Subject: Powered exoskeleton for gait training

Hello,

We fit out training rooms for a group of stroke clinics. They want a lower limb exoskeleton for gait training. The patient stands in it in his own shoes, between rails, and it helps both hips, knees and ankles through each step. Patients bear part of their own weight. We would take 20 a year.

One size must fit everybody from 1.55 to 1.90 m tall, up to 100 kg, and 330 to 380 mm across the hips. Each driven joint must give 35 N m during a step, and 120 degrees a second while the leg swings free, with 600 W of motor power for all joints together. The hip needs 90 degrees forward and 15 back, the knee from straight to 90, the ankle 15 each way. The legs must also give sideways, 5 degrees inward and 10 outward. Nothing thicker than 20 mm may lie under the shoe.

The rails allow 700 mm of width at the hips. A therapist lifts it on, so it may weigh 12 kg with its battery. The rooms are dry and have 25.2 V, 4 A chargers with 5.5 x 2.1 mm plugs, for 22.5 V lithium packs. One charge must last an hour's session.

The training software needs the angle of each joint and its torque, up to 50 N m either way. One faulty sensor must not let a joint run away. The patient must be able to stop all drives with his right hand, and the legs must not drop him suddenly when he does.

We are aiming at 35,000 euros each. You are a small-batch machine shop, so please plan without steel moulds or press tools, and for one fitter building each exoskeleton.

Regards

## Design

## What a step asks of the joints

At about 0.245 of body height each, thigh and shank run from 380 to 466 mm. The drives assist a patient who stands on his own feet; they don't carry him. The hardest case for a hip is the straight leg held level with 2 kg on the foot. With estimated link masses and the tallest patient's leg length that takes (1.7 x 0.34 + 1.65 x 0.8 + 2.9 x 1.01) x 9.81 = 47 N m, so the drive needs a peak well over the 35 N m of a normal step.

## Six drives against 700 mm and 12 kg

| Choice | Taken | Rejected | Why it loses |
|---|---|---|---|
| Place of the drives | at each joint | in the pelvis, with cables | 35 N m on a 41 mm drum radius pulls 850 N along the limb, and the knee's cable must follow 86 mm of thigh setting |
| Reducer | strain wave, 160:1, 14 mm long | three-stage planetary | at about 20 mm a stage the hips grow from 616 to 708 mm |
| Sideways hip motion | free hinge between stops | two more drives | 1.36 kg more in motors, gears and bearings alone |
| Pelvic shell | two hot-formed halves | injection moulding | needs the steel moulds that the brief rules out |

The uprights stand outside the legs only, so nothing metal runs between the thighs. All six joints use the same drive. A smaller ankle drive would save some mass, but it would mean a second set of housings, flanges and hubs at 20 a year. The price aim decides against it.

## One drive, worked through

- **Motor:** flat, 100 W, 0.22 N m. Through the gear at 70% efficiency it gives 0.22 x 160 x 0.7 = 24.6 N m without a pause.
- **35 N m:** takes 6 A, for as long as the winding's temperature allows.
- **Peak:** the gear bears 64 N m repeatedly, so the current is limited to 10.9 A when driving.
- **Speed:** 150 degrees a second without load is 25 x 160 = 4,000 rpm at the motor.
- **Bearing:** one crossed roller bearing, 50 x 66 x 8 mm, carries the lower link. Each screwed joint that clamps a race keeps a 0.2 mm gap, so it grips a race up to 0.12 mm too narrow.

A tolerance ring between motor shaft and wave generator slips at 0.6 to 0.8 N m, which is 67 to 90 N m at the joint. A 6 mm steel pin in a closed track of the output arm limits the travel. If a joint runs away, the ring lets the rotor run on and an acetal buffer at the track's end crushes.

## Measuring torque and angle

The output arm's neck is the torque sensor. At hip and knee it is 30 x 5.5 mm, with a modulus of 5.5 x 30² / 6 = 825 mm³. So 50 N m gives at most 61 MPa and 0.8 mm/m of strain, enough for a bridge of foil gauges. The ankle's neck is 52 mm wide, because push-off also bends it sideways.

A potentiometer reads the angle apart from the motor's Hall sensors. Its belt steps up 50:20, so the hip's 120 degrees turn it 300 degrees, inside its 340. If the two readings part, the joint is braked.

## One size for every patient

A 22 x 8 mm bar slides in a channel of the arm above it, and two M5 screws lock it. Thigh and shank each run from 370 to 480 mm; at 480 the bar still overlaps the channel by 45 mm. Through its slot the bar's modulus is 629 mm³, so 64 N m gives 102 MPa, against a fatigue strength of about 159.

The shell halves are screwed to a back plate in three positions, for 326, 356 or 386 mm inside the liner. Metal sleeves in the plastic keep the hip bracket's screws tight.

## Under the shoe

Tread, midsole and plate take 2 + 2 + 6 mm. The 6 mm stirrup lies on the plate, and 6 mm foam fills the rest to the same height: 16 mm in all. The drive's 35 N m presses the ball up with 35 / 0.12 = 292 N, which bends the plate at the stirrup's edge with about 48 MPa. The wearer's own push-off raises this to an estimated 95 MPa, still to be tested.

## Making twenty a year

| Pieces | Material | Process | What it asks of the shape |
|---|---|---|---|
| Pelvic shells | PP, 4 mm | hot formed, routed | draft, and seats with sloping sides |
| Housings, arms, bars, hip brackets, stirrups | 7075-T6 | milled | corner radii that a cutter reaches |
| Flanges, hubs, pulleys, sleeves | 7075-T6 | turned, drilled | round outlines |
| Foot plates, clamp rings, back plate | 7075-T6 | laser cut; back plate bent | flat blanks, wide bend |
| Cuff carriers | 7075-T6, 4 mm | laser cut, rolled | large radii |
| Backing plates, back clamps, sensor brackets | 5052-H32 | laser cut | flat |
| Rear box, switch box, cable guides | PA12 | printed | bosses and ribs at no tooling cost |
| Rear lid | ABS | laser cut | flat |
| Stop buffers | acetal | milled | small plan shapes |
| Straps | webbing | cut, sewn | straight lengths |
| Treads, midsoles | rubber, cork | laser cut | flat outlines |

Motors, gears, bearings, potentiometers, relays, battery and connectors are bought. The dry rooms let the drives stay open; O-rings at the gear ring and the bearing's seals keep the grease in.

## Power, cables and the stop button

The pack holds 22.5 V x 12 Ah = 270 Wh and weighs 1.6 kg. One 8 mm harness runs down each leg from board to board and bows out round hip and knee; the ankle's board sits above its joint. A leg's peak is 3 x 10.9 = 33 A, shared by four pins a pole at 8.2 A each. A single pin may carry 8.5 A; with eight loaded at once, their heating is to be tested. The main board therefore caps each leg at 3 x 6 = 18 A, or 4.5 A a pin, enough for 35 N m at every joint.

The stop button sits on the switch box at the right hip, 18 mm behind the hip's axis, and opens two relays in series. On the rear box it would be 156 mm behind that axis, where the hand hardly reaches it. The leg's harness crosses the lower part of the lid, so the box is 81 mm high where the power switch alone needs 55, and the button sits above the cables. Its two cores run in the right feed. A short between them would leave the button dead, so the main board starts a session only after the button has been pressed and released once. A later short would go unseen, so the button needs a second contact with its own cores. The joint boards stay alive on their own fused line from the same pack and damp the joints. Brakes at six joints would add mass that isn't there, so only the knees are to get them.

## Build and service

The fitter builds each joint as a unit, then joins the units from the hip down. The rear box and shells go on the back plate, and each leg hangs on one hinge pin held by a clip. Belt and liner follow; battery and lid go on last. With four lid screws out, the pack comes free without a tool.

## Check against the brief

- **Height:** met for thigh and shank, 370 to 480 mm. The ankle axis sets from 108 to 128 mm above the floor; its fit, and that of cuffs and foot straps, is to be tested on wearers.
- **Hip width:** the range is met, 326 to 386 mm in three steps. Between steps a wearer is up to 15 mm off, which liner and belt must take up; to be tested.
- **100 kg wearer:** to be tested, above all the foot plate.
- **35 N m:** met for short loads; 24.6 N m without a pause. Whether the winding stands an hour of steps is to be tested.
- **120 degrees a second:** 150 without load; to be tested with a leg in it.
- **600 W:** met by the motors' rating, six of 100 W. Without a pause they give under 6 x 0.22 N m x 419 rad/s = 553 W at 22.5 V, and 387 W at the joints. Do the clinics need 600 W steadily? Then the motors must change.
- **Travel:** met. The controller stops 2 degrees before the stops: hip 98 forward and 18 back, knee from 1 past straight to 98, ankle 18 each way.
- **Sideways:** met for each leg, 7 inward and 13 outward. At the narrowest setting, feet side by side touch once both legs lean in 4.2 degrees at the drawn leg length (1,003 x sin 4.2° = 202 - 66 - 62 mm), or 3.7 at the longest. Must both reach 5 at once? Then the soles must be narrower and sit closer to the uprights.
- **Under the shoe:** met, 16 mm.
- **Width at the hips:** met, 616 mm at the widest setting with the legs upright, and 659 mm with both legs at their outward stops.
- **12 kg:** missed, an estimated 13.8 kg before the knee brakes. Battery, motors, gears and bearings alone weigh 5.7 kg. Without its pack it would still weigh 12.2 kg: may two people lift it on?
- **One hour:** to be tested; it holds if the mean draw stays under 270 W, less what the charger leaves unfilled and the pack's cut-off unused.
- **Charger:** met, with a 5.5 x 2.1 mm socket in the box's floor; the blocking diode behind it leaves the pack slightly short of full.
- **Angle:** to be tested by calibration.
- **Torque:** missed as drawn. The bridge sits about 60 mm below the axis, so it reads 45 / 105 = 43% of the knee's torque from a push at the calf cuff, but 255 / 315 = 81% from one at the ankle cuff. A second bridge further down must tell them apart.
- **Sensor fault:** two independent angle readings; the response is to be tested. Once the second bridges are in, the joint boards can also check the measured torque against the motor current: at 5 A it must read from 29 N m, when the motor drives the joint, to 60 N m, when the wearer does, less what accelerates the rotor. If it reads more than 10 N m outside this range, the joint is braked; this limit is to be tested too.
- **Stop:** the button cuts all drives; its reach at the right hip is to be tested on patients. That the legs don't drop him is missed: there are no brakes, and the damping, itself still to be tested, lets the knees fold slowly, so the patient needs the rails. Each knee therefore needs a spring-applied brake that closes once the damping has slowed the joint, or at once if the pack is dead. Its size is to be worked out, and so is whether the gear can hold 100 kg on a bent knee; its mass comes on top.
- **Price:** not costed; bought parts and shop hours must still be priced. The common drive, formed shells, cut and printed pieces and undriven sideways hinge serve it.
- **No moulds or press tools, one fitter:** met by the processes and joint units above.

Two more weak spots remain. The roots of the arms' necks reach an estimated 156 MPa against a fatigue strength of about 159, so they need a fatigue test. They must also be made stronger, to bring the stress down to 159 / 1.5 = 106 MPa; this costs some of the torque signal. Where the section can grow is to be worked out: the clamp ring lies 0.5 mm above the neck, and with the thigh raised the hip's belt passes 1.5 mm below it. A runaway that crushes a buffer loads the gear with about 120 N m, more than it bears repeatedly; afterwards the buffer is renewed and the gear inspected. This must still be compared with the gear's momentary limit, and the buffer made softer if it is over.

The model that follows doesn't have the knee brakes, the stronger necks, the second torque bridges and the button's second contact yet. No patient may walk in it before all are in and tested, and the stop button's reach, the current cap and the torque check are tested too.

design.py (build123d, millimetres) builds the pieces and their assembly, and ends with product, the parts list, where each made piece names the folder of its shop programs. Its other words: bodies: what moves as one, the first standing still; joins: how the copies of a body hold; joints: a tree, each at 0 in the pose drawn; stops: copies that meet at the end of a range; couples: gears, screws, belts and cables; cables: drawn only; order: each copy with the way it comes from, and how far; show: about six seconds of the product at work; bends: pressed aside as the other moves; carries: the load of its use; yearly: how many are made in a year; spec: the ratings, loads, sizes and flows of such a product; drives: what moves each axis; tools: tool points with their payload; balances: it walks, flies, swims or balances. Part 1 of 4:

FILE: design.py
"""Six-drive lower limb exoskeleton for gait training: pelvic shell, two telescopic uprights, cuffs and foot plates."""

import functools
from math import acos, atan2, cos, degrees, hypot, pi, radians, sin, sqrt, tan

from build123d import *


# ---------------------------------------------------------------- skeleton
HALF_WIDTH = 202  # middle of the pelvis to the inner face of an upright
THIGH, SHANK, ANKLE_HEIGHT = 410, 410, 113
LINK_RANGE, FOOT_RANGE = (-40, 70), (-5, 15)  # hand adjustment
STANCE = 3
WALK_LEAN = -3  # in walking they lean inward, and the soles lie flat on a track of 168 mm
SIDEWAYS = (-7, 13)  # passive hip travel, inward and outward of the vertical
RANGES = {"hip": (-20, 100), "knee": (-3, 100), "ankle": (-20, 20)}  # between the stops; the controller brakes on a ramp, and comes to rest 2 degrees short of them
POSE = {"right": {"hip": 5, "knee": 10, "ankle": 5}, "left": {"hip": -5, "knee": 0, "ankle": 5}}
SIDES = {"right": -1, "left": 1}
FLEXES = {"hip": 1, "knee": -1, "ankle": 1}  # 1 if the lower link swings forward

# ---------------------------------------------------------------- drive unit: Z outward along the axis, Y up the upper link
PITCH = {2.5: 0.45, 3: 0.5, 4: 0.7, 5: 0.8}
CLEAR = {2.5: 2.9, 3: 3.4, 4: 4.5, 5: 5.5}
SINK = {3: 6.72, 4: 8.96, 5: 11.2}  # ISO 10642 heads
LEAD = 0.3  # lead-in chamfer
JOINT_D = 82
DISC_D, DISC_T = 69, 5.5
RING_Z, BEARING_Z, DECK_Z = 6, 9, 21  # clamp ring, bearing and outer face of the housing
BEARING_ID, BEARING_OD, BEARING_W = 50, 66, 8  # thin crossed roller bearing
INNER_LAND, OUTER_LAND = 53, 61  # the shoulders bear on one ring only
NIP = 0.2  # the gap that each screwed joint keeps, so that it clamps a ring up to 0.12 under its width
FACE_Z, SHOULDER_Z = BEARING_Z + NIP, BEARING_Z + BEARING_W
SPIGOT_Z, HUB_Z = 11, 19  # ends of the output hub
HUB_RECESS = (16, 6)  # diameter and depth
CUP_ROOM = 53.4
GEAR_D, GEAR_L, SPLINE_W, CUP_D, CUP_BORE, CUP_BOSS = 70, 14, 6, 50.8, 16, 2  # size 20 short-cup strain wave gear
WAVE_Z, WAVE_W, WAVE_BORE = 27.5, 5.2, 20
RATIO, JOINT_SPEED = 160, 150  # the speed is without load
MOTOR_NM, MOTOR_AMPS, GEAR_EFFICIENCY = 0.22, 4.2, 0.7
RATED_NM = round(MOTOR_NM * RATIO * GEAR_EFFICIENCY, 1)  # without a pause
NOMINAL_NM = 35
PEAK_NM = 64  # what the gear bears repeatedly; the motor alone would give 180
NM_AN_AMP = MOTOR_NM / MOTOR_AMPS * RATIO
DRIVE_AMPS = round(PEAK_NM / NM_AN_AMP / GEAR_EFFICIENCY, 1)  # 10.9 A: the limit while the motor drives the joint, against the gear's friction
BRAKE_AMPS = round(PEAK_NM / NM_AN_AMP * GEAR_EFFICIENCY, 1)  # 5.3 A: the limit at rest and while the wearer drives it, when the friction adds; under more load the joint yields
FLANGE_Z = HUB_Z + GEAR_L
SPLINE_Z = FLANGE_Z - SPLINE_W
SEAT_D, POST_W, RIM_Z, RIM_TOP = 68, 11, 31.5, 35.5
POST_Z, RECESS_Z = RIM_Z - NIP, FLANGE_Z + 0.3  # the flange seats on the gear ring alone, and clears the cup
MOTOR_Z, MOTOR_D, MOTOR_L, MOTOR_PILOT, MOTOR_SHAFT = 38, 68, 38, 32, 8
COVER_Z, COVER_T, ROTOR_D = 7, 0.8, 63  # the drum is a fixed cover, and the rotor turns inside it
SHAFT_COLLAR, SHAFT_THREAD, HUB_FLOAT = 10, 8, 0.05  # the wave generator's hub lies between the shaft's shoulder and an end washer, which doesn't clamp it
SLIP_NM, SLIP_RING = (0.6, 0.8), (6.5, 5)  # a tolerance ring in a groove of the shaft drives the hub: it holds the motor's 0.57 N m, and lets the rotor run on if the joint hits a stop
ORINGS, ORING_CORD, ORING_GROOVE = {"flange": 52, "housing": 55}, 1, (1.3, 0.75)  # one on each face of the gear ring
HEAD_POCKET_D, HEAD_POCKET_DEPTH = 6.2, 2  # room for the gear ring's screws
COUPLING_D, COUPLING_T = 31, 3
SLIP_Z, COLLAR_Z = WAVE_Z + (WAVE_W + COUPLING_T - SLIP_RING[1]) / 2, WAVE_Z + WAVE_W + COUPLING_T
STOP_D, STOP_L, STOP_R, STOP_Z, KNOCK_OUT = 6, 18, 38, 1.5, 3  # the stop pin, pressed home in a blind hole
TRACK_W, TRACK_Z, SECTOR_W = 6.4, 1, 12  # it runs in a closed track of the arm, under the clamp ring
BUFFER_ARC, BUFFER_T, BUFFER_POCKET = 14, DISC_T - TRACK_Z, 8  # an acetal plug in each end of the track crushes at about 120 N m, and takes the wave generator's 0.9 J in 2 degrees
BUFFER_PLAY, BUFFER_PRESS, BUFFER_SEAT, END_WALL_ARC = 0.4, 0.08, 1.5, 3
WASHER = (4.3, 12, 1)  # bore, diameter and thickness of a large M4 washer
ARM_BORE_D, ARM_BORE_Z, ARM_POCKET_D, ARM_SPIGOT_Z = 7.5, 6, 29, SPIGOT_Z - NIP
SPLINE_THREAD, FLANGE_THREAD, CLAMP_THREAD, KNUCKLE_THREAD = 6, 7, 6.5, 11.5


def polar(r, angle):
    return (r * cos(radians(angle)), r * sin(radians(angle)))


def bolt_circle(d, count, start=0):
    return [polar(d / 2, start + 360 * k / count) for k in range(count)]


def both(x, *ys):
    return [(s * x, y) for y in ys for s in (-1, 1)]


CLAMP_HOLES = bolt_circle(74, 6)
SPLINE_HOLES = bolt_circle(62, 12, 15)
FLANGE_HOLES = bolt_circle(76, 4, 45)
MOTOR_HOLES = bolt_circle(42, 3, 90)
CUP_HOLES = bolt_circle(24, 9, 10)  # as the CSD-20 flexspline
WAVE_HOLES = bolt_circle(26, 4, 45)
ARM_HOLES = bolt_circle(41, 6)
PULLEY_HOLES = bolt_circle(19, 2)

# angle sensor: GT2 belt to a potentiometer
BELT_PITCH, BELT_W, BELT_T, BELT_Z, PITCH_LINE = 2, 4, 0.8, -5.5, 0.254
BIG_TEETH, SMALL_TEETH, TOOTH_W, TOOTH_DEPTH = 50, 20, 1.2, 0.75
BIG_R, SMALL_R = (n * BELT_PITCH / radians(360) - PITCH_LINE for n in (BIG_TEETH, SMALL_TEETH))
PULLEY_Z, TEETH_Z, PULLEY_PILOT = -7, (-6, -1), 12
POT_AT, POT_D, POT_L, POT_BUSH, POT_SHAFT, POT_FLAT, POT_SET_Z = (44, 44), 20, 12, 7, 4, 1.7, 1.9
BRACKET_T, SHOULDER_X, SHOULDER_TOP, MOUNT_X, MOUNT_Y = 2, 27, 57, 21, (42.5, 50)

# ---------------------------------------------------------------- uprights
BAR_W, BAR_T, BAR_Z, BAR_START, BAR_PLAY = 22, 8, 7, 48, 0.1
CHANNEL_W, RAIL_Z, MOUTH = 30, 13, (1, 3)  # the groove's mouth flares by so much, over this length
LUG_END, GROOVE_START, LUG_SCREWS = 93, 44.5, (54, 86)
BLOCK_END, BLOCK_RAILS, BLOCK_SCREW = 133, 100, 122
CHANNEL_START, ARM_END, LOCK_SCREWS = 78, 210, (175, 200)
BAR_END = THIGH - LOCK_SCREWS[0] + LINK_RANGE[1] + 10
SLOT_PLAY = (CLEAR[5] - 5) / 2
BAR_SLOT = (THIGH - LOCK_SCREWS[1] + LINK_RANGE[0] + SLOT_PLAY, THIGH - LOCK_SCREWS[0] + LINK_RANGE[1] - SLOT_PLAY)
ARM_WINDOW, BLOCK_WINDOW = (92, 165, 7), (61, 79, 20)  # from, to and width: they lighten the middle, which the joint's torque doesn't strain
BAR_WINDOWS = [(61, 79), (93, 115), (129, 161)]  # as wide as its slot
CUFF_X, LOW_CUFF = 7.5, 95
CUFF_ROWS = {"hip": (155, 170, 185), "knee": (105, 130, 155)}  # the upper cuff of each link is screwed to any of three rows; it is drawn fixed in the first
GAUGE, GAUGES = (4, 5, 0.3), {"hip": (58, 65), "knee": (58, 65), "ankle": (45, 51)}  # on each edge of the neck one lies lengthwise and one crosswise
WRAPS, WRAP_T = {"hip": (48, 74), "knee": (48, 74), "ankle": (42, 54.5)}, 0.7  # tape covers the gauges and their links, and holds their lead
LEAD_D, LINK_D = 1.6, 0.4
HARNESS_D, BUNDLE_D = 8, 3.8  # eight 18 AWG cores of 1.5, a screened pair of 2.4 and up to five cores of 1.0 lay up to 6.3, under a sheath of 0.8; four such cores in a wrap
HARNESS_R = 3 * HARNESS_D  # its tightest bend
GUIDE_Y, GUIDE_Z, GUIDE_W, GUIDE_WALL, GUIDE_PLAY = 83, 23, 8, 2, 0.3  # a bridge on each channel carries the harness clear of the bar's way
GUIDE_BORE, RUNNING_CLIP_TURN = HARNESS_D + 1, 35  # the harness slides in it, and in a clip on the shank's bar
LEAD_TIE, BAR_TIE = 51, 148  # below the upper joint; above the lower one
FOOT_BLOCK, FOOT_BLOCK_W, FOOT_RAIL_Z, FOOT_SCREW = (58, 84), 52, 11, (12, 70)
FOOT_WINDOW = (61, 81, 12)  # from, to and width: it lightens the block between its lock screws
NECK_W = {"hip": CHANNEL_W, "knee": CHANNEL_W, "ankle": FOOT_BLOCK_W}  # each neck runs into its channel without a shoulder; push-off bends the ankle's sideways
RUN_OUT, RUN_OUT_R, ROOT_R = 3, 8, 3  # each step pulls on the neck's outer face: it sweeps up from so far before the channel, and meets the bearing's boss in a radius

# sideways hinge above each hip
HINGE_Y, HINGE_Z, HINGE_PIN, HINGE_L, PIN_PLAY = 70, -1, 8, 48, 0.02  # an f7 pin in H7 holes
PIN_HEAD, PIN_END, CLIP = (11, 2), 2.5, (6, 12, 0.7)  # groove, diameter and thickness of a DIN 6799 clip
BUSH_D, BUSH_L, BUSH_FLANGE = 10, 9.5, 1  # wrapped bushes in a 10 H7 bore
KNUCKLE_W, KNUCKLE_Z, BARREL_R, TAIL, TAIL_R = 32, 8.5, 7.5, 20, 2
BASE_Z, BASE_T, BASE_Y, FORK_R, FORK_LEAD = -15, 6, (46, 100), 7.5, 1
END_PLAY = 0.3  # knuckle, bush flanges and fork together scatter by 0.22 at worst
FORK_GAP = KNUCKLE_W + 2 * BUSH_FLANGE + END_PLAY
BASE_HOLES, STAY_HOLES = both(15, 52, 94), [(6, 119), (6, 139)]
BACKING_T, BACKING_W, STAY_W, STAY_TOP = 3, 44, 28, 146  # the plate runs up inside the shell, to spread the hip's torque
SLEEVE_D, SLEEVE_L = 12, 3.8  # pressed into the shell and shorter than its wall, so that the screws grip the plastic without crushing it
CLIP_REACH, CLIP_W, CLIP_T = 12, 10, 0.8  # P-clips

# joint board and its plugs
BOARD_W, BOARD_Y, BOARD_Z, BOARD_T = 72, (43, 93), 30, 1.6
BOARD_HOLES = [*both(MOUNT_X, MOUNT_Y[1]), (0, 70)]
BUS_X, SOCKET, PEG_X = 12, (21.65, 10, 7.4), 5.35  # Micro-Fit 3.0, twelve ways
PLUG_X, PLUG_Y, PLUG = 34, (29, 51, 73), (10, 14)
TIE_Y, TIE_SLOT, TIE_W, TIE_T = 62, (2, 4.4), 3.6, 1
TIE_X = PLUG_X - PLUG[0] / 2 - TIE_T / 2
MOTOR_PLUG = (PLUG[0], PLUG_Y[2] - PLUG_Y[1], PLUG[1])
PLUG_LOOP = [(PLUG[0] / 2, 0), (PLUG[0] / 2, PLUG[1]), (-PLUG[0] / 2, PLUG[1]), (-PLUG[0] / 2, -BOARD_T), (BOARD_W / 2 - PLUG_X, -BOARD_T)]
BUS_PLUG_L, PEG_Y = 8, BOARD_Y[1] - 4.6
SOCKET_PEGS = both(BUS_X - PEG_X, PEG_Y) + both(BUS_X + PEG_X, PEG_Y)
PHASE_PADS, PHASE_HOLE = [(x, 60.5) for x in (-13, 0, 13)], 1.75
HALL_SOCKET, POT_SOCKET, WING_SOCKET = (0, 76.7), (0, 47), (32.5, 85)  # each wing's socket takes the gauges or a foot switch; one stays spare at hip and knee
POT_TERMINALS, MOTOR_OUTLET = [(x, -5) for x in (-3.5, 0, 3.5)], (14, 12, 6)

# ---------------------------------------------------------------- cuffs: X toward the leg, Y forward
CARRIER_T, CARRIER_H, CARRIER_FLAT = 4, {"Upper thigh": 38, "Lower thigh": 38, "Calf": 32, "Ankle": 32}, 24
PAD_T, PAD_H = 6, {"Upper thigh": 70, "Lower thigh": 58, "Calf": 56, "Ankle": 50}
WEB_T, STRAP_W = 1.5, 25  # the straps of cuffs and feet are webbing with a loop face
HOOK_T, HOOK_L = 1, {"cuff": 55, "foot": 40}  # the hook tape that is sewn to the free end of each
LIE = WEB_T + HOOK_T  # from a strap to the end that closes over it
PAD_LEAD, HEAD_HOLE = 4, 8  # the pad's holes take the heads of rivet and screws
ANCHOR_T, ANCHOR_H, ANCHOR_SLOT, ANCHOR_END, TAB = 1.5, 33, (13, 16.5), 19.5, 8
# radii at the outer corner and the middle of the back; radius and angle of the front tab; radius of the strap beside the anchor
CUFFS = {"Upper thigh": (50, 90, 45, 28, 50), "Lower thigh": (34, 77, 40, 36, 36), "Calf": (36, 59, 34, 42, 26), "Ankle": (34, 45, 34, 48, 20)}

# ---------------------------------------------------------------- feet: X across, toes at -Y, floor at Z = 0
FOOT_IN = 66  # middle of the sole from the upright
TREAD_T, MIDSOLE_T, INSOLE_T = 2, 2, 6  # the ears' loops lie in windows of the midsole, and the tread runs unbroken under them
PLATE_T = 6  # solid under the ball, where push-off bends it with up to 61 N m: 95 MPa
SOLE_T = TREAD_T + MIDSOLE_T
PLATE_Z = SOLE_T + PLATE_T
WELT = (12, 2)  # tread and midsole stand so far outside the plate's sides and ends
HEEL, FOREFOOT, BALL_Y = (40, 38), (-150, 50), -120  # centre and radius of the ends of the plate
WINDOWS = [([(11, 0)], 24, 26), (both(26, -172), 16, 18)]  # middles, width and length: they lighten the stirrup's seat and the toes, where the plate is hardly bent
EAR_W, EAR_TOP, EAR_HOLE_Z = 25, 36, 26  # soft loops, which a wide or long shoe lays aside
EAR_OUT, EAR_BAR, EAR_SLOT, EAR_RIM = 5, 5, (5, 30), 4  # each goes round the bar of a flat slotted tab, so far outside the plate's edge
EAR_TAB, SLOT_RUN_OUT = EAR_SLOT[1] + 2 * EAR_RIM, 7  # where the plate is bent most, the slots end in ellipses, which hardly notch it
# each strap: where its ears stand, the plate's half width there, its rise, its lean toward the toes
FOOT_STRAPS = {"Heel": (40, 38, 52, -52), "Instep": (-48, 45, 89, 24), "Toe": (-135, 50, 55, 10)}
FOOT_STRAP_W, TIP_R, TIP_LAP = 30, 34, 60
NOSE = FOREFOOT[1] - FOREFOOT[0]
TIP_ROOT, TIP_SCREWS = 165, (175, 189)  # ahead of the ankle: the tip strap is screwed on top of the plate, clear of the edge that the foot rolls over
STIRRUP_W, STIRRUP_T, STIRRUP_BEND, STIRRUP_TOP, STIRRUP_PAST = 44, 6, 6.5, 48, 20
STIRRUP_HOLES = [(x, y) for x in (-10, 32) for y in (-14, 14)]
TIP_HOLES = [(0, -y) for y in TIP_SCREWS]
SWITCHES, LEAD_GAP = {"Heel switch": 52, "Toe switch": -140}, 3  # the leads run between stirrup and insoles
SWITCH_END = STIRRUP_W / 2 + LEAD_GAP / 2

# ---------------------------------------------------------------- pelvis: origin midway between the hip axes
SHELL_T, SHELL_HALF, SHELL_FLAT = 4, 175, 20
SEAM = 3  # two halves, joined by a plate behind
FRONT_R, FRONT_TURN, FRONT_FLAT = 90, 42, 44
BACK_R, DRAFT = 95, 3
TIP_Z, SKIRT_Z, BAND, SHELL_TOP = 20, 100, (110, 180), 230
FLARES = (600, 150)  # radii of the skirt and of the rim
FRONT_EDGE, FRONT_CORNER_Z, TIP_HALF, SKIRT_Y = -110, 106, 22, 72
BOSS_X = HALF_WIDTH + BASE_Z
BOSSES = ((28, 38, 108), (19, 90, 152))  # half width, bottom and top of the raised seats
BOSS_DRAFT, BOSS_EDGE = 20, 6
FACING_T = 1
LINER_T, LINER_Z, FLAP_R, FLAP_TURN, FLAP_L, FLAP_Z, BINDING = 8, (92, 222), 40, 20, 70, (94, 198), 7
BELT_H, BELT_MID, BELT_RIVET, BELT_R = 50, 142, (10, 6), 90
EYELET_D, EYELET_RIM, EYELET_L = 6, 11, 5.5  # carries the rivet's clamp through the liner's slot, and sinks its head in the foam
BELT_LAP, TAIL_W, TAIL_LEAD = 36, 38, 8  # each tail is sewn on its half of the belt, over this angle and the straight before it
BUCKLE_W, BUCKLE_H, BUCKLE_BODY, LADDER = 64, 48, 30, (21, 23.5, 29)  # from the middle to the two edges of the round bar, and to the bar that grips
LADDER_BITE = 0.2  # the pull of the belt squeezes the webbing on the bar
TAILS = {"Long": (-45, 190, 28), "Short": (59, 93, 0)}  # where it folds over, how far it hangs, its slant
BACK_T, BACK_HALF, BACK_H, BACK_CORNER, BACK_ROWS = 4, 96, 62, 6, (-24, 24)
BACK_PITCH, BACK_STEPS_OUT = 15, 2  # each shell can be screwed on one or two columns further out, for 326 to 386 inside the liner; it is drawn at the narrowest
BACK_SCREWS, BOX_SCREW = (BACK_PITCH, 3 * BACK_PITCH), 88  # from the middle
BACK_COLUMNS = sorted({run + k * BACK_PITCH for run in BACK_SCREWS for k in range(BACK_STEPS_OUT + 1)})
BACK_CLAMP_W = 44  # a plate inside each shell spreads the screws' clamp
BACK_Z, BACK_PLAY = sum(BAND) / 2, 0.25  # room for the scatter of the formed wall; the screws draw it shut
BOX_W, BOX_Y, BOX_Z, BOX_WALL, BOX_R = 214, (128, 213), (95, 225), 2.5, 4
BATTERY, BATTERY_PAD = (190, 72, 60), 8  # two straps draw the pack against its pad, so that the lid bears nothing
BATTERY_STRAP_X, BATTERY_STRAP_W, BATTERY_SLOT = 40, 20, (22, 2.5)
PACK_SOCKET, PACK_PLUG_L, PACK_SOCKET_AT, PACK_TIE_X = (21, 22, 10), 20, (-20, 198), -34  # tied to the floor of the box
MAIN_BOARD, MAIN_AT, MAIN_STAND = (56, 44), (-56, 127), 6
MAIN_HOLES = both(MAIN_BOARD[0] / 2 - 4, MAIN_BOARD[1] / 2 - 4, 4 - MAIN_BOARD[1] / 2)
MAIN_SOCKETS = {"supply": (-24, 6), "bus": (-24, -6), "stop": (24, 6), "coil": (24, -6)}
POWER_BOARD, POWER_AT = (78, 56), (14, 127.5)  # fuses, precharge and distribution
POWER_HOLES = both(POWER_BOARD[0] / 2 - 4, POWER_BOARD[1] / 2 - 4, 4 - POWER_BOARD[1] / 2)
FEED_SOCKETS, FEED_PEG = {"right": (-17, -19), "left": (17, -19)}, (10.5, 2.44, 1)  # upright Micro-Fit 3.0: place and diameter of its pegs
POWER_SOCKETS = {"supply": (-35, 12), "bus": (-35, 0), "switch": (-35, -12), "charge": (33, -7)}
POWER_PADS = {"minus": ((0, -22), 4.4), "rail": ((0, -2), 4.4), "precharge": ((-27, 13), 1.75)}  # wires are soldered into these holes
FUSE, FUSE_BODY, FUSE_POST, FUSE_POSTS = (41, 12, 0.8), (16, 12, 6), (10, 10, 7.5), both(15, 21)  # MIDI fuse, ISO 8820-5 SF30, on two M5 terminals
POST_PINS, LEG_FUSES, LEG_FUSE_PEG = (4.43, 1.85), both(16, -2), 2.4  # pitch and holes of a terminal's nine pins; holders of ISO 8820-3 blade fuses
LUG_D, LUG_T, LUG_REACH, LUG_BARREL = 10, 1, 8, (5.6, 7)  # ring lugs for 6 mm2
RELAY, RELAYS_AT, RELAY_FOOT = (28, 28, 26), [(80, 113), (80, 142.5)], 20  # ISO 7588 maxi relays
BLADE, BLADE_Y, COIL_BLADE, COIL_X = (9.5, 1.2, 14.5), 9, (0.8, 6.3, 11), 8.4
STOP_DEPTH, JACK_DEPTH = 20, 13
JACK_SEAT = Plane((70, 197, BOX_Z[0]), (1, 0, 0), (0, 0, -1))
GLANDS = {"right": Plane((-BOX_W / 2, 196, 118), (0, 0, 1), (-1, 0, 0)), "left": Plane((55, 181, BOX_Z[0]), (1, 0, 0), (0, 0, -1))}
GLAND_D, GLAND_L, GLAND_NUT = 16, (8, 25), (20, 4)  # M16, for cable of 5 to 10; its length inside and outside
LID_T = 2
LID_HOLES = both(BOX_W / 2 - 6, BOX_Z[0] + 6, BOX_Z[1] - 6)
POD, POD_Y, POD_Z, POD_WALL = (80, 81, 26), 28, 147, 2  # switch box: length, height, depth
STOP_AT, STOP_PAD = (10, 20), (62, 35, 2)  # the stop button sits in reach of the right hand, above the harness that crosses the lid; a pad under the lid stiffens it
POD_LID_HOLES = both(POD[0] / 2 - 4, POD[1] / 2 - 4, 4 - POD[1] / 2)
TAPPING_PILOT = 2.3

LOW = (Align.CENTER, Align.CENTER, Align.MIN)


# ================================================================ shared features
def profile(points):
    """Half section (r, z) of a round piece."""
    with BuildSketch(Plane.XZ) as section:
        Polygon(*points, align=None)
    return section.sketch


def facing(z, up=True):
    return Plane.XY.offset(z) if up else Plane((0, 0, z), (1, 0, 0), (0, 0, -1))


def spots(points, z, up=True):
    return Locations(*[facing(z, up).shift_origin((x, y, z)) for x, y in points])


def tapped(points, z, size, depth, up=True):
    """Blind threads with three pitches of drilled hole below them."""
    with spots(points, z, up):
        Hole(size / 2, depth)
        Hole((size - PITCH[size]) / 2, depth + 3 * PITCH[size])


def through(points, d):
    with Locations(*points):
        Hole(d / 2)


def round_corners(sketch, radius, where):
    fillet([v for v in sketch.vertices() if where(v.X, v.Y)], radius)


def near(a, b):
    return abs(a - b) < 1e-3


def walk(start, heading, steps):
    """Stations (x, y, heading) along straights (a length) and arcs (radius, angle; positive turns left)."""
    x, y = start
    stations = [(x, y, heading)]
    for step in steps:
        if isinstance(step, tuple):
            radius, angle = step
            dx, dy = polar(2 * radius * sin(radians(abs(angle)) / 2), heading + angle / 2)
            heading += angle
        else:
            dx, dy = polar(step, heading)
        x, y = x + dx, y + dy
        stations.append((x, y, heading))
    return stations


def beside(station, left):
    dx, dy = polar(left, station[2] + 90)
    return (station[0] + dx, station[1] + dy)


def widened(steps, right):
    """The steps of a parallel path that runs so far to the right."""
    return [(s[0] + (right if s[1] > 0 else -right), s[1]) if isinstance(s, tuple) else s for s in steps]


def backward(steps):
    return [(s[0], -s[1]) if isinstance(s, tuple) else s for s in reversed(steps)]


def two_ways(point, heading, behind, ahead):
    """A path through a point, given by the steps that lead away from it on either side."""
    x, y, end = walk(point, heading + 180, behind)[-1]
    steps = []
    for step in backward(behind) + ahead:
        if steps and not isinstance(step, tuple) and not isinstance(steps[-1], tuple):
            steps[-1] += step
        else:
            steps.append(step)
    return (x, y), end + 180, steps


def path_length(steps):
    return sum(s[0] * radians(abs(s[1])) if isinstance(s, tuple) else s for s in steps)


def first(steps, distance):
    """The steps of a path as far as this distance."""
    part = []
    for step in steps:
        share = min(1, (distance - path_length(part)) / path_length([step]))
        if share > 1e-9:
            part.append((step[0], step[1] * share) if isinstance(step, tuple) else step * share)
    return part


def on_path(path, distance, left=0, z=0):
    """The plane on a strip so far from its start: X along it, Z to its left."""
    start, heading, steps = path
    station = walk(start, heading, first(steps, distance))[-1]
    return Plane((*beside(station, left), z), (*polar(1, station[2]), 0), (*polar(1, station[2] + 90), 0))


def path_edges(path, left=0):
    start, heading, steps = path
    stations, edges = walk(start, heading, steps), []
    for a, b, step in zip(stations, stations[1:], steps):
        if isinstance(step, tuple):
            middle = walk(a[:2], a[2], [(step[0], step[1] / 2)])[-1]
            edges.append(Edge.make_three_point_arc(*(beside(p, left) for p in (a, middle, b))))
        else:
            edges.append(Edge.make_line(beside(a, left), beside(b, left)))
    return edges


def strip_section(path, thickness):
    """Edge view of a bent strip whose middle follows the path."""
    stations = walk(*path)
    with BuildSketch() as section:
        with BuildLine():
            for side in (-thickness / 2, thickness / 2):
                add(path_edges(path, side))
            for end in (stations[0], stations[-1]):
                Line(beside(end, -thickness / 2), beside(end, thickness / 2))
        make_face()
    return section.sketch


def strip(path, thickness, width, corners=(0, 0), holes=()):
    """A bent strip with rounded ends; holes are (distance along it, height, diameter)."""
    stations = walk(*path)
    with BuildPart() as piece:
        extrude(strip_section(path, thickness), width / 2, dir=(0, 0, 1), both=True)
        for radius, end in zip(corners, (stations[0], stations[-1])):
            if radius:
                fillet([e for e in piece.edges() if hypot(e.center().X - end[0], e.center().Y - end[1]) < 1e-3 and near(e.length, thickness)], radius)
        for distance, z, d in holes:
            with Locations(on_path(path, distance, 0, z)):
                Cylinder(d / 2, thickness + 1, mode=Mode.SUBTRACT)
    return piece.part


# ================================================================ drive unit
def oring_groove(seat):
    """A ring under no pressure hugs the inner wall."""
    inside = ORINGS[seat] / 2 - 0.05
    with BuildSketch() as groove:
        Circle(inside + ORING_GROOVE[0])
        Circle(inside, mode=Mode.SUBTRACT)
    return groove.sketch


def make_housing():
    """Seats of the bearing and of the gear ring, with the lug that takes the bar."""
    seal = oring_groove("housing")
    with BuildPart() as housing:
        with BuildSketch(Plane.XY.offset(FACE_Z)) as plan:
            Circle(JOINT_D / 2)
            Rectangle(2 * SHOULDER_X, SHOULDER_TOP, align=(Align.CENTER, Align.MIN))
            Rectangle(CHANNEL_W, LUG_END, align=(Align.CENTER, Align.MIN))
            round_corners(plan, 5.5, lambda x, y: 0 < y < LUG_END - 1)
            round_corners(plan, 2, lambda x, y: near(y, LUG_END))
        extrude(amount=DECK_Z - FACE_Z)
        with BuildSketch(Plane.XY.offset(DECK_Z)) as crown:
            with PolarLocations(JOINT_D / 2, len(FLANGE_HOLES), 45):
                Rectangle(2 * POST_W, POST_W)
            Circle(JOINT_D / 2, mode=Mode.INTERSECT)
            Circle(SEAT_D / 2)
            round_corners(crown, 3.2, lambda x, y: near(hypot(x, y), SEAT_D / 2) and abs(y) > 1)
        extrude(amount=POST_Z - DECK_Z)
        revolve(profile(HOUSING_BORE), Axis.Z, mode=Mode.SUBTRACT)
        with BuildSketch(Plane.XY.offset(FACE_Z)):
            with Locations((0, GROOVE_START)):
                RectangleRounded(BAR_W, LUG_END, 3.2, align=(Align.CENTER, Align.MIN))
        extrude(amount=BAR_Z + BAR_T - FACE_Z, mode=Mode.SUBTRACT)
        tapped(SPLINE_HOLES, SPLINE_Z, 3, SPLINE_THREAD)
        tapped(FLANGE_HOLES, POST_Z, 3, FLANGE_THREAD)
        tapped(CLAMP_HOLES, FACE_Z, 3, CLAMP_THREAD, up=False)
        through(BOARD_HOLES + both(MOUNT_X, MOUNT_Y[0]), 3)
        through([(0, y) for y in LUG_SCREWS], CLEAR[5])
        through([(0, STOP_R)], KNOCK_OUT)
        with spots([(0, STOP_R)], FACE_Z, up=False):
            CounterSinkHole((STOP_D - 0.02) / 2, STOP_D / 2 + LEAD, STOP_Z + STOP_L - FACE_Z, 90)
        extrude(Pos(0, 0, SPLINE_Z) * seal, ORING_GROOVE[1], dir=(0, 0, -1), mode=Mode.SUBTRACT)
    return housing.part


HOUSING_BORE = [(0, FACE_Z), (BEARING_OD / 2 + LEAD, FACE_Z), (BEARING_OD / 2, FACE_Z + LEAD), (BEARING_OD / 2, SHOULDER_Z), (OUTER_LAND / 2, SHOULDER_Z),
                (OUTER_LAND / 2, SHOULDER_Z + 1), (CUP_ROOM / 2, SHOULDER_Z + 1), (CUP_ROOM / 2, SPLINE_Z), (GEAR_D / 2, SPLINE_Z),
                (GEAR_D / 2, POST_Z - LEAD), (GEAR_D / 2 + LEAD, POST_Z), (0, POST_Z)]
FLANGE_OUTSIDE = [(JOINT_D / 2 - LEAD, RIM_Z), (JOINT_D / 2, RIM_Z + LEAD), (JOINT_D / 2, RIM_TOP - LEAD), (JOINT_D / 2 - LEAD, RIM_TOP),
                  (GEAR_D / 2, RIM_TOP), (GEAR_D / 2, MOTOR_Z - 1), (GEAR_D / 2 - 1, MOTOR_Z)]
FLANGE_INSIDE = [(GEAR_D / 2 + LEAD, RIM_Z), (GEAR_D / 2, RIM_Z + LEAD), (GEAR_D / 2, FLANGE_Z), ((ORINGS["flange"] + ORING_CORD) / 2, FLANGE_Z),
                 ((ORINGS["flange"] + ORING_CORD) / 2, RECESS_Z), (MOTOR_PILOT / 2, RECESS_Z), (MOTOR_PILOT / 2, MOTOR_Z - LEAD), (MOTOR_PILOT / 2 + LEAD, MOTOR_Z)]
HUB_OUTSIDE = [(BEARING_ID / 2 - LEAD, SPIGOT_Z), (BEARING_ID / 2, SPIGOT_Z + LEAD), (BEARING_ID / 2, SHOULDER_Z), (INNER_LAND / 2, SHOULDER_Z),
               (INNER_LAND / 2, HUB_Z), (CUP_BORE / 2 - 0.01, HUB_Z), (CUP_BORE / 2 - 0.01, HUB_Z + CUP_BOSS - LEAD), (CUP_BORE / 2 - 0.01 - LEAD, HUB_Z + CUP_BOSS)]
COUPLING_OUTSIDE = [(WAVE_BORE / 2 - 0.01 - LEAD, WAVE_Z), (WAVE_BORE / 2 - 0.01, WAVE_Z + LEAD), (WAVE_BORE / 2 - 0.01, WAVE_Z + WAVE_W), (COUPLING_D / 2, WAVE_Z + WAVE_W),
                    (COUPLING_D / 2, COLLAR_Z)]
PULLEY_OUTSIDE = [(BIG_R + 2, PULLEY_Z), (BIG_R + 2, TEETH_Z[0]), (BIG_R, TEETH_Z[0]), (BIG_R, TEETH_Z[1]), (BIG_R - 3, TEETH_Z[1]), (BIG_R - 3, 0),
                  (PULLEY_PILOT / 2 - 0.02, 0), (PULLEY_PILOT / 2 - 0.02, 2 - LEAD), (PULLEY_PILOT / 2 - 0.02 - LEAD, 2)]


def to_axis(outside, bore=0):
    return [(bore / 2, outside[0][1]), *outside, (bore / 2, outside[-1][1])]


def make_motor_flange():
    seal = oring_groove("flange")
    with BuildPart() as flange:
        revolve(profile(FLANGE_OUTSIDE + FLANGE_INSIDE[::-1]), Axis.Z)
        extrude(Pos(0, 0, FLANGE_Z) * seal, ORING_GROOVE[1], dir=(0, 0, 1), mode=Mode.SUBTRACT)
        through(FLANGE_HOLES, CLEAR[3])
        with spots(SPLINE_HOLES, FLANGE_Z, up=False):
            Hole(HEAD_POCKET_D / 2, HEAD_POCKET_DEPTH)
        with spots(MOTOR_HOLES, RECESS_Z, up=False):
            CounterSinkHole(CLEAR[4] / 2, SINK[4] / 2, 10, 90)
    return flange.part


def make_output_hub():
    with BuildPart() as hub:
        revolve(profile(to_axis(HUB_OUTSIDE)), Axis.Z)
        through(CUP_HOLES + ARM_HOLES, 4)
        with spots([(0, 0)], SPIGOT_Z, up=False):
            Hole(HUB_RECESS[0] / 2, HUB_RECESS[1])
    return hub.part


def make_shaft_hub():
    with BuildPart() as hub:
        revolve(profile(to_axis(COUPLING_OUTSIDE)), Axis.Z)
        with spots([(0, 0)], COLLAR_Z):
            CounterSinkHole(MOTOR_SHAFT / 2, MOTOR_SHAFT / 2 + LEAD, COLLAR_Z - WAVE_Z, 90)
        through(WAVE_HOLES, 3)
    return hub.part


def clamp_ring_plan():
    with BuildSketch() as plan:
        Circle(JOINT_D / 2)
        Circle(OUTER_LAND / 2, mode=Mode.SUBTRACT)
        with Locations((0, STOP_R + 2)):
            SlotCenterToCenter(4, TRACK_W, 90, mode=Mode.SUBTRACT)
        with Locations(*CLAMP_HOLES):
            Circle(CLEAR[3] / 2, mode=Mode.SUBTRACT)
    return plan.sketch


def make_clamp_ring():
    with BuildPart() as ring:
        extrude(clamp_ring_plan(), BEARING_Z - RING_Z)
        with spots(CLAMP_HOLES, 0, up=False):
            CounterSinkHole(CLEAR[3] / 2, SINK[3] / 2, 10, 90)
    return ring.part


def swing(joint, side):
    """1 if flexion turns the lower link anticlockwise about the outward axis."""
    return -SIDES[side] * FLEXES[joint]


def track_ends(joint, side, past=0):
    """The angles on the arm at which the pin stands at the ends of the range, or so far past them."""
    low, high = RANGES[joint]
    return [90 - swing(joint, side) * a for a in (low - past, high + past)]


def stop_arc(start, end, width):
    """A band along the pin's way over the arm."""
    with BuildSketch() as band:
        SlotArc(Edge.make_three_point_arc(*[polar(STOP_R, a) for a in (start, (start + end) / 2, end)]), width)
    return band.sketch


def stop_track(joint, side):
    """It ends in two round pockets, which key the buffers."""
    ends = track_ends(joint, side, BUFFER_ARC)
    band = stop_arc(*ends, TRACK_W)
    with BuildSketch() as track:
        add(band)
        with Locations(*[polar(STOP_R, a) for a in ends]):
            Circle(BUFFER_POCKET / 2)
    return track.sketch


def stop_buffer_plan():
    """About the joint's axis, with the pin seated in it on the X axis. Its head is pressed into the pocket, and its shank has room to swell."""
    band = stop_arc(0, BUFFER_ARC, TRACK_W - BUFFER_PLAY)
    with BuildSketch() as plan:
        add(band)
        with Locations(polar(STOP_R, BUFFER_ARC)):
            Circle((BUFFER_POCKET + BUFFER_PRESS) / 2)
        with Locations((STOP_R, STOP_D / 2 - BUFFER_SEAT)):
            Rectangle(SECTOR_W, SECTOR_W, align=(Align.CENTER, Align.MAX), mode=Mode.SUBTRACT)
        with Locations((STOP_R, 0)):
            Circle(STOP_D / 2, mode=Mode.SUBTRACT)
    return plan.sketch


def make_stop_buffer():
    with BuildPart() as buffer:
        extrude(stop_buffer_plan(), BUFFER_T / 2, both=True)
    return buffer.part


def groove_flanks(joint):
    """The two sides of an arm's groove, from its flared mouth upward."""
    (start, end), groove = (FOOT_BLOCK, STIRRUP_W) if joint == "ankle" else ((CHANNEL_START, ARM_END), BAR_W)
    return [[(s * (groove / 2 + 2 * MOUTH[0]), -end - MOUTH[1]), (s * groove / 2, MOUTH[1] - end), (s * groove / 2, MOUTH[1] - start)] for s in (-1, 1)]


def output_arm(joint, side):
    """Disc with the stop's track, gauged neck, and the channel in which the next link slides."""
    foot = joint == "ankle"
    start, end = FOOT_BLOCK if foot else (CHANNEL_START, ARM_END)
    width, rail, window = (FOOT_BLOCK_W, FOOT_RAIL_Z, FOOT_WINDOW) if foot else (CHANNEL_W, RAIL_Z, ARM_WINDOW)
    sector = stop_arc(*track_ends(joint, side, BUFFER_ARC + END_WALL_ARC), SECTOR_W)
    track, neck, flanks = stop_track(joint, side), NECK_W[joint], groove_flanks(joint)
    with BuildPart() as arm:
        with BuildSketch() as plan:
            Circle(DISC_D / 2)
            add(sector)
            round_corners(plan, 2.7, lambda x, y: near(hypot(x, y), DISC_D / 2) and sector.distance_to((x, y, 0)) < 1e-3 and not near(y, 0))
            Rectangle(neck, start + 2, align=(Align.CENTER, Align.MAX))
            with Locations((0, -start)):
                RectangleRounded(width, end - start, 1.5, align=(Align.CENTER, Align.MAX))
            round_corners(plan, 8, lambda x, y: near(abs(x), neck / 2) and near(hypot(x, y), DISC_D / 2))
        extrude(amount=DISC_T)
        extrude(Pos(0, 0, TRACK_Z) * track, DISC_T, dir=(0, 0, 1), mode=Mode.SUBTRACT)
        with BuildSketch(Plane.XY.offset(DISC_T)) as channel:
            with Locations((0, RUN_OUT - start)):
                Rectangle(width, end - start + RUN_OUT, align=(Align.CENTER, Align.MAX))
            round_corners(channel, 1.5, lambda x, y: near(y, -end))
        extrude(amount=rail - DISC_T)
        with Locations(Plane.YZ.shift_origin((0, RUN_OUT - start, DISC_T + RUN_OUT_R))):
            Cylinder(RUN_OUT_R, width, mode=Mode.SUBTRACT)
        with BuildSketch(Plane.XY.offset(BAR_Z)):
            Polygon(*flanks[1], *flanks[0][::-1], align=None)
        extrude(amount=rail, mode=Mode.SUBTRACT)
        revolve(profile([(ARM_POCKET_D / 2, DISC_T), (INNER_LAND / 2, DISC_T), (INNER_LAND / 2, BEARING_Z), (BEARING_ID / 2, BEARING_Z), (BEARING_ID / 2, ARM_SPIGOT_Z - LEAD),
                         (BEARING_ID / 2 - LEAD, ARM_SPIGOT_Z), (ARM_POCKET_D / 2, ARM_SPIGOT_Z)]), Axis.Z)
        fillet([e for e in arm.edges().filter_by(GeomType.CIRCLE) if near(e.radius, INNER_LAND / 2) and near(e.arc_center.Z, DISC_T)], ROOT_R)
        with spots(ARM_HOLES, 0, up=False):
            CounterBoreHole(CLEAR[4] / 2, ARM_BORE_D / 2, ARM_BORE_Z)
        through([(0, 0)], PULLEY_PILOT)
        through(PULLEY_HOLES, 3)
        through(arm_locks(joint), 5)
        if not foot:
            through(both(CUFF_X, *(-y for y in CUFF_ROWS[joint])), 4)
            through([(0, -GUIDE_Y)], 3)
        with BuildSketch():
            with Locations((0, -sum(window[:2]) / 2)):
                SlotOverall(window[1] - window[0], window[2], 90)
        extrude(amount=BAR_Z, mode=Mode.SUBTRACT)
    return arm.part


def arm_locks(joint):
    return both(FOOT_SCREW[0], -FOOT_SCREW[1]) if joint == "ankle" else [(0, -y) for y in LOCK_SCREWS]


def make_right_hip_arm():
    return output_arm("hip", "right")


def make_left_hip_arm():
    return output_arm("hip", "left")


def make_right_knee_arm():
    return output_arm("knee", "right")


def make_left_knee_arm():
    return output_arm("knee", "left")


def make_ankle_arm():
    return output_arm("ankle", "left")


def belt_grooves(radius, teeth):
    with BuildSketch(Plane.XY.offset(TEETH_Z[0])) as grooves:
        with PolarLocations(radius - TOOTH_DEPTH + TOOTH_W / 2 + 0.3, teeth):
            SlotCenterToCenter(0.6, TOOTH_W)
    return grooves.sketch


def make_joint_pulley():
    """GT2, 50 teeth."""
    with BuildPart() as pulley:
        revolve(profile(to_axis(PULLEY_OUTSIDE)), Axis.Z)
        extrude(belt_grooves(BIG_R, BIG_TEETH), TEETH_Z[1] - TEETH_Z[0], mode=Mode.SUBTRACT)
        with spots(PULLEY_HOLES, PULLEY_Z, up=False):
            CounterSinkHole(CLEAR[3] / 2, SINK[3] / 2, 10, 90)
    return pulley.part


def pot_bracket_plan():
    """The slots tension the belt."""
    with BuildSketch() as plan:
        with Locations((MOUNT_X - 4.5, MOUNT_Y[0] - 4)):
            RectangleRounded(POT_AT[0] - MOUNT_X + 4.5, MOUNT_Y[1] - MOUNT_Y[0] + 8, 2, align=Align.MIN)
        with Locations(POT_AT):
            Circle(POT_D / 2 + 1)
            Circle(POT_BUSH / 2 + 0.1, mode=Mode.SUBTRACT)
        with Locations(*[(MOUNT_X + 0.3, y) for y in MOUNT_Y]):
            SlotCenterToCenter(2, CLEAR[3], mode=Mode.SUBTRACT)
    return plan.sketch


def make_pot_bracket():
    with BuildPart() as bracket:
        extrude(pot_bracket_plan(), BRACKET_T / 2, both=True)
    return bracket.part


def joint_board_plan():
    with BuildSketch() as plan:
        with Locations((0, sum(BOARD_Y) / 2)):
            RectangleRounded(BOARD_W, BOARD_Y[1] - BOARD_Y[0], 3)
        with Locations(*BOARD_HOLES):
            Circle(3.2 / 2, mode=Mode.SUBTRACT)
        with Locations(*SOCKET_PEGS):
            Circle(3 / 2, mode=Mode.SUBTRACT)
        with Locations(*PHASE_PADS):
            Circle(PHASE_HOLE / 2, mode=Mode.SUBTRACT)
        with Locations(*both(TIE_X, TIE_Y)):
            SlotCenterToCenter(TIE_SLOT[1], TIE_SLOT[0], 90, mode=Mode.SUBTRACT)
    return plan.sketch


def make_joint_board():
    with BuildPart() as board:
        extrude(joint_board_plan(), BOARD_T)
    return board.part


# ================================================================ uprights and hip hinge
def make_bar():
    """Inner half of a telescopic link; Y is measured from the lower joint."""
    with BuildPart() as bar:
        with BuildSketch():
            with Locations((0, BAR_START)):
                RectangleRounded(BAR_W - BAR_PLAY, BAR_END - BAR_START, 2, align=(Align.CENTER, Align.MIN))
            with Locations((0, sum(BAR_SLOT) / 2)):
                SlotCenterToCenter(BAR_SLOT[1] - BAR_SLOT[0], CLEAR[5], 90, mode=Mode.SUBTRACT)
            for start, end in BAR_WINDOWS:
                with Locations((0, (start + end) / 2)):
                    SlotOverall(end - start, CLEAR[5], 90, mode=Mode.SUBTRACT)
        extrude(amount=BAR_T)
        through([(0, y) for y in (*LUG_SCREWS, BLOCK_SCREW)], CLEAR[5])
    return bar.part

def make_cuff_block():
    """Nut plate of the bar's screws, and seat of the lower cuff."""
    with BuildPart() as block:
        with BuildSketch():
            with Locations((0, BAR_START)):
                RectangleRounded(CHANNEL_W, BLOCK_END - BAR_START, 1.5, align=(Align.CENTER, Align.MIN))
            with Locations((0, BLOCK_WINDOW[0])):
                RectangleRounded(BLOCK_WINDOW[2], BLOCK_WINDOW[1] - BLOCK_WINDOW[0], 5.5, align=(Align.CENTER, Align.MIN), mode=Mode.SUBTRACT)
        extrude(amount=RAIL_Z)
        with Locations((0, 0, BAR_Z)):
            Box(CHANNEL_W + 2, 2 * BLOCK_RAILS, RAIL_Z, align=LOW, mode=Mode.SUBTRACT)
            Box(BAR_W, 3 * BLOCK_END, RAIL_Z, align=LOW, mode=Mode.SUBTRACT)
        through([(0, y) for y in (*LUG_SCREWS, BLOCK_SCREW)], 5)
        through(both(CUFF_X, LOW_CUFF), 4)
    return block.part


def make_cable_guide():
    """A collar round the channel, with a tunnel for the bar and an eye for the harness."""
    half = CHANNEL_W / 2 + GUIDE_PLAY
    with BuildPart() as guide:
        with BuildSketch(Plane.XZ):
            with Locations((0, -GUIDE_WALL)):
                RectangleRounded(2 * (half + GUIDE_WALL), GUIDE_Z - GUIDE_BORE / 2 + GUIDE_WALL, GUIDE_WALL, align=(Align.CENTER, Align.MIN))
            Rectangle(2 * half, RAIL_Z + GUIDE_PLAY, align=(Align.CENTER, Align.MIN), mode=Mode.SUBTRACT)
            Rectangle(BAR_W + 4 * GUIDE_PLAY, BAR_Z + BAR_T + 2 * GUIDE_PLAY, align=(Align.CENTER, Align.MIN), mode=Mode.SUBTRACT)
            with Locations((0, GUIDE_Z)):
                Circle(GUIDE_BORE / 2 + GUIDE_WALL)
                Circle(GUIDE_BORE / 2, mode=Mode.SUBTRACT)
        extrude(amount=GUIDE_W / 2, both=True)
        fillet([e for e in guide.edges().filter_by(GeomType.CIRCLE) if near(e.radius, GUIDE_BORE / 2)], 1)
        with spots([(0, 0)], -GUIDE_WALL, up=False):
            Hole(CLEAR[3] / 2, GUIDE_WALL)
    return guide.part


def hinge_mouths(width):
    return Locations(*[Plane((s * width / 2, HINGE_Y, HINGE_Z), z_dir=(s, 0, 0)) for s in (-1, 1)])


def make_hip_knuckle():
    """Tongue in the hip housing's lug; its two heels stop the sideways swing on the bracket."""
    floor = HINGE_Z - (BASE_Z + BASE_T)
    heels = [(HINGE_Y + way * TAIL, HINGE_Z - (floor - TAIL_R - TAIL * sin(radians(abs(a)))) / cos(radians(a))) for way, a in zip((-1, 1), SIDEWAYS)]
    top, flanks = BAR_Z + BAR_T, []
    for (y, z), way in zip(heels, (-1, 1)):
        normal = degrees(atan2(z - HINGE_Z, y - HINGE_Y) - way * acos((BARREL_R - TAIL_R) / hypot(y - HINGE_Y, z - HINGE_Z)))
        flanks.append([Vector(HINGE_Y, HINGE_Z) + polar(BARREL_R, normal), Vector(y, z) + polar(TAIL_R, normal), Vector(y + way * TAIL_R, z)])
    with BuildPart() as knuckle:
        with BuildSketch(Plane.YZ) as side:
            Polygon((HINGE_Y - TAIL - TAIL_R, top), *flanks[0][::-1], *flanks[1], (HINGE_Y + TAIL + TAIL_R, top), align=None)
            with Locations(*heels):
                Circle(TAIL_R)
            with Locations((HINGE_Y, HINGE_Z)):
                Circle(BARREL_R)
        extrude(amount=KNUCKLE_W / 2, both=True)
        with Locations(*[(s * (BAR_W - BAR_PLAY + KNUCKLE_W) / 2, HINGE_Y, KNUCKLE_Z) for s in (-1, 1)]):
            Box(KNUCKLE_W, 4 * TAIL, top, align=LOW, mode=Mode.SUBTRACT)
        with hinge_mouths(KNUCKLE_W):
            CounterSinkHole(BUSH_D / 2, BUSH_D / 2 + LEAD, KNUCKLE_W, 90)
        tapped([(0, y) for y in LUG_SCREWS], top, 5, KNUCKLE_THREAD)
    return knuckle.part


def make_hip_bracket():
    deck, crest = BASE_Z + BASE_T, HINGE_Z + FORK_R
    with BuildPart() as bracket:
        with BuildSketch(Plane.YZ) as side:
            with Locations((BASE_Y[0], BASE_Z)):
                Rectangle(BASE_Y[1] - BASE_Y[0], BASE_T, align=Align.MIN)
            with Locations((HINGE_Y, deck)):
                Rectangle(2 * FORK_R, HINGE_Z - deck, align=(Align.CENTER, Align.MIN))
            with Locations((HINGE_Y, HINGE_Z)):
                Circle(FORK_R)
            round_corners(side, 6.5, lambda y, z: near(z, deck) and near(abs(y - HINGE_Y), FORK_R))
        extrude(amount=HINGE_L / 2, both=True)
        with BuildSketch(Plane.XZ.offset(-HINGE_Y)):
            cheek = [(FORK_GAP / 2, deck), (FORK_GAP / 2, crest - FORK_LEAD), (FORK_GAP / 2 + 2 * FORK_LEAD, crest + FORK_LEAD)]
            Polygon(*cheek, *[(-x, z) for x, z in cheek[::-1]], align=None)
        extrude(amount=HINGE_L, both=True, mode=Mode.SUBTRACT)
        with hinge_mouths(HINGE_L):
            CounterSinkHole(HINGE_PIN / 2, HINGE_PIN / 2 + LEAD, HINGE_L, 90)
        through(BASE_HOLES, 5)
    return bracket.part


def backing_plan():
    with BuildSketch() as plan:
        with Locations((0, BASE_Y[0])):
            Rectangle(BACKING_W, BASE_Y[1] - BASE_Y[0], align=(Align.CENTER, Align.MIN))
            Rectangle(STAY_W, STAY_TOP - BASE_Y[0], align=(Align.CENTER, Align.MIN))
        round_corners(plan, 5, lambda x, y: not near(y, BASE_Y[1]))
        round_corners(plan, 3.5, lambda x, y: near(y, BASE_Y[1]))
        with Locations(*BASE_HOLES, *STAY_HOLES):
            Circle(CLEAR[5] / 2, mode=Mode.SUBTRACT)
    return plan.sketch


def make_backing_plate():
    with BuildPart() as plate:
        extrude(backing_plan(), BACKING_T / 2, both=True)
    return plate.part


SLEEVE_OUTSIDE = [(SLEEVE_D / 2 + 0.025 - LEAD, 0), (SLEEVE_D / 2 + 0.025, LEAD), (SLEEVE_D / 2 + 0.025, SLEEVE_L)]
SLEEVE_BORE = 5.2


def make_shell_sleeve():
    with BuildPart() as sleeve:
        revolve(profile(to_axis(SLEEVE_OUTSIDE, SLEEVE_BORE)), Axis.Z)
    return sleeve.part


# ================================================================ cuffs
def hook_tape(path, width, length):
    """The strip of hooks under the end of a strap that curves to the right over what it closes on."""
    end, left = walk(*path)[-1], -LIE / 2
    return (beside(end, left), end[2] + 180, first(widened(backward(path[2]), left), length)), HOOK_T, width


@functools.cache
def cuff(size):
    """Paths, holes and rivet seats of one cuff. All run from the front of the upright round the back of the leg.
    The carrier ends behind the leg; the inner side is strap and pad alone, and opens as far as the strap's long tail lets it."""
    corner, middle, tab_r, tab_turn, strap_r = CUFFS[size]
    half, lap, inset = CARRIER_FLAT / 2, (CARRIER_T + WEB_T) / 2, (CARRIER_T + PAD_T) / 2
    back = [(corner, 45), PAD_T, (middle, 90), CARRIER_FLAT]
    carrier = two_ways((CARRIER_T / 2, 0), -90, [half, (tab_r, -tab_turn), 2 * TAB], [half, *back])
    length = path_length(carrier[2])
    upright = path_length(carrier[2][:2]) + half
    anchor = on_path(carrier, TAB, -(CARRIER_T + ANCHOR_T) / 2)
    fold = 1.5 * WEB_T
    fold_at = ANCHOR_SLOT[1] + sqrt(WEB_T**2 - (ANCHOR_T / 2) ** 2)
    meets = anchor.from_local_coords((-fold_at, 0, fold))
    approach = [19, (strap_r, tab_turn - 90)]
    crown = walk((meets.X, meets.Y), 90 - tab_turn, approach)[-1]
    start, soft = beside(walk(*carrier)[-2], -lap), [CARRIER_FLAT, (corner - PAD_T, 45)]
    inner = walk(start, 45, soft)[-1]
    radius = min(crown[1] - half, inner[0] - crown[0]) - WEB_T
    rise = crown[1] - inner[1] - radius
    arch = [rise, (radius, 90), inner[0] - crown[0] - radius, *backward(approach)]
    dip, ease = radians(12), 8
    slope = (fold * (1 + cos(dip)) - ease * (1 - cos(dip)) - LIE) / sin(dip)
    tail = widened([approach[0] - (fold + ease) * sin(dip) - slope * cos(dip), *backward(arch)[1:]], -LIE)
    strap = (start, 45, [*soft, *arch, (fold, -180 - degrees(dip)), slope, (ease, degrees(dip)), *tail])
    closing = corner - PAD_T + ((inset + lap) * sin(radians(45)) - (PAD_T + WEB_T) / 2) / (1 - cos(radians(45)))  # the radius at which the pad comes to lie on the strap
    pad_start, round_back = (CARRIER_T / 2 + inset, half + PAD_LEAD), [CARRIER_FLAT + PAD_LEAD, *widened(back, -inset), (closing, 45)]
    pad = (pad_start, -90, [*round_back, inner[1] + rise - walk(pad_start, -90, round_back)[-1][1], (radius - (PAD_T + WEB_T) / 2, 52), 21])
    heads = [PAD_LEAD + half - CUFF_X, PAD_LEAD + half + CUFF_X, path_length(round_back[:-1]) - half]
    return {
        "carrier": (carrier, CARRIER_T, CARRIER_H[size], (6, 6), [(TAB, 0, 4.2), (upright - CUFF_X, 0, CLEAR[4]), (upright + CUFF_X, 0, CLEAR[4]), (length - half, 0, 4.2)]),
        "pad": (pad, PAD_T, PAD_H[size], (10, 20), [(run, 0, HEAD_HOLE) for run in heads]),
        "strap": (strap, WEB_T, STRAP_W, (0, 0), [(half, 0, 4.2)]),
        "tape": hook_tape(strap, STRAP_W, HOOK_L["cuff"]),
        "anchor": anchor, "rivets": [on_path(carrier, at, CARRIER_T / 2) for at in (TAB, length - half)],
    }


def make_carrier(size):
    return strip(*cuff(size)["carrier"])


def make_pad(size):
    return strip(*cuff(size)["pad"])


def make_strap(size):
    return strip(*cuff(size)["strap"])


def make_cuff_tape(size):
    return strip(*cuff(size)["tape"])


def anchor_plan():
    """The rivet is at the origin, the strap pulls toward -X."""
    with BuildSketch() as plan:
        Polygon((12, 0), (-10, ANCHOR_H / 2), (-ANCHOR_END, ANCHOR_H / 2), (-ANCHOR_END, -ANCHOR_H / 2), (-10, -ANCHOR_H / 2), align=None)
        round_corners(plan, 7, lambda x, y: x > 0)
        round_corners(plan, 3, lambda x, y: x < -9)
        Circle(4.2 / 2, mode=Mode.SUBTRACT)
        with Locations((-sum(ANCHOR_SLOT) / 2, 0)):
            RectangleRounded(ANCHOR_SLOT[1] - ANCHOR_SLOT[0], STRAP_W + 2, 0.8, mode=Mode.SUBTRACT)
    return plan.sketch


def make_anchor():
    with BuildPart() as anchor:
        extrude(anchor_plan(), ANCHOR_T / 2, both=True)
    return anchor.part


# ================================================================ feet
def sole_plan():
    with BuildSketch() as plan:
        with BuildLine():
            for s in (-1, 1):
                Polyline((s * HEEL[1], HEEL[0]), (s * HEEL[1], HEEL[0] - EAR_W), (s * FOREFOOT[1], BALL_Y), (s * FOREFOOT[1], FOREFOOT[0]))
            ThreePointArc((-HEEL[1], HEEL[0]), (0, sum(HEEL)), (HEEL[1], HEEL[0]))
            ThreePointArc((-FOREFOOT[1], FOREFOOT[0]), (0, FOREFOOT[0] - FOREFOOT[1]), (FOREFOOT[1], FOREFOOT[0]))
        make_face()
    return plan.sketch


def ear_roots():
    """Each ear's place on the plate's edge, with X pointing outward."""
    return [Pos(s * half, y) * Rot(0, 0, 90 - 90 * s) for y, half, _, _ in FOOT_STRAPS.values() for s in (-1, 1)]


def strap_ear():
    """A length of webbing round the tab's bar: X outward from the plate's edge, Y up. Its two ends close on the strap."""
    bend, ease, lean = 1.5 * WEB_T, 8, 25
    half = (EAR_BAR + 1 + WEB_T) / 2
    slope = (half - WEB_T - 2 * ease * (1 - cos(radians(lean)))) / sin(radians(lean))
    low, middle = [half - bend, (bend, 90), PLATE_T - WEB_T, (ease, lean), slope, (ease, -lean)], (EAR_OUT, SOLE_T - WEB_T / 2)
    leg = [*low, EAR_TOP - walk(middle, 0, low)[-1][1]]
    path = two_ways(middle, 0, [(s[0], -s[1]) if isinstance(s, tuple) else s for s in leg], leg)
    return path, WEB_T, EAR_W, (0, 0), [(run, 0, 3.2) for run in (EAR_TOP - EAR_HOLE_Z, path_length(path[2]) - EAR_TOP + EAR_HOLE_Z)]


def make_strap_ear():
    return strip(*strap_ear())
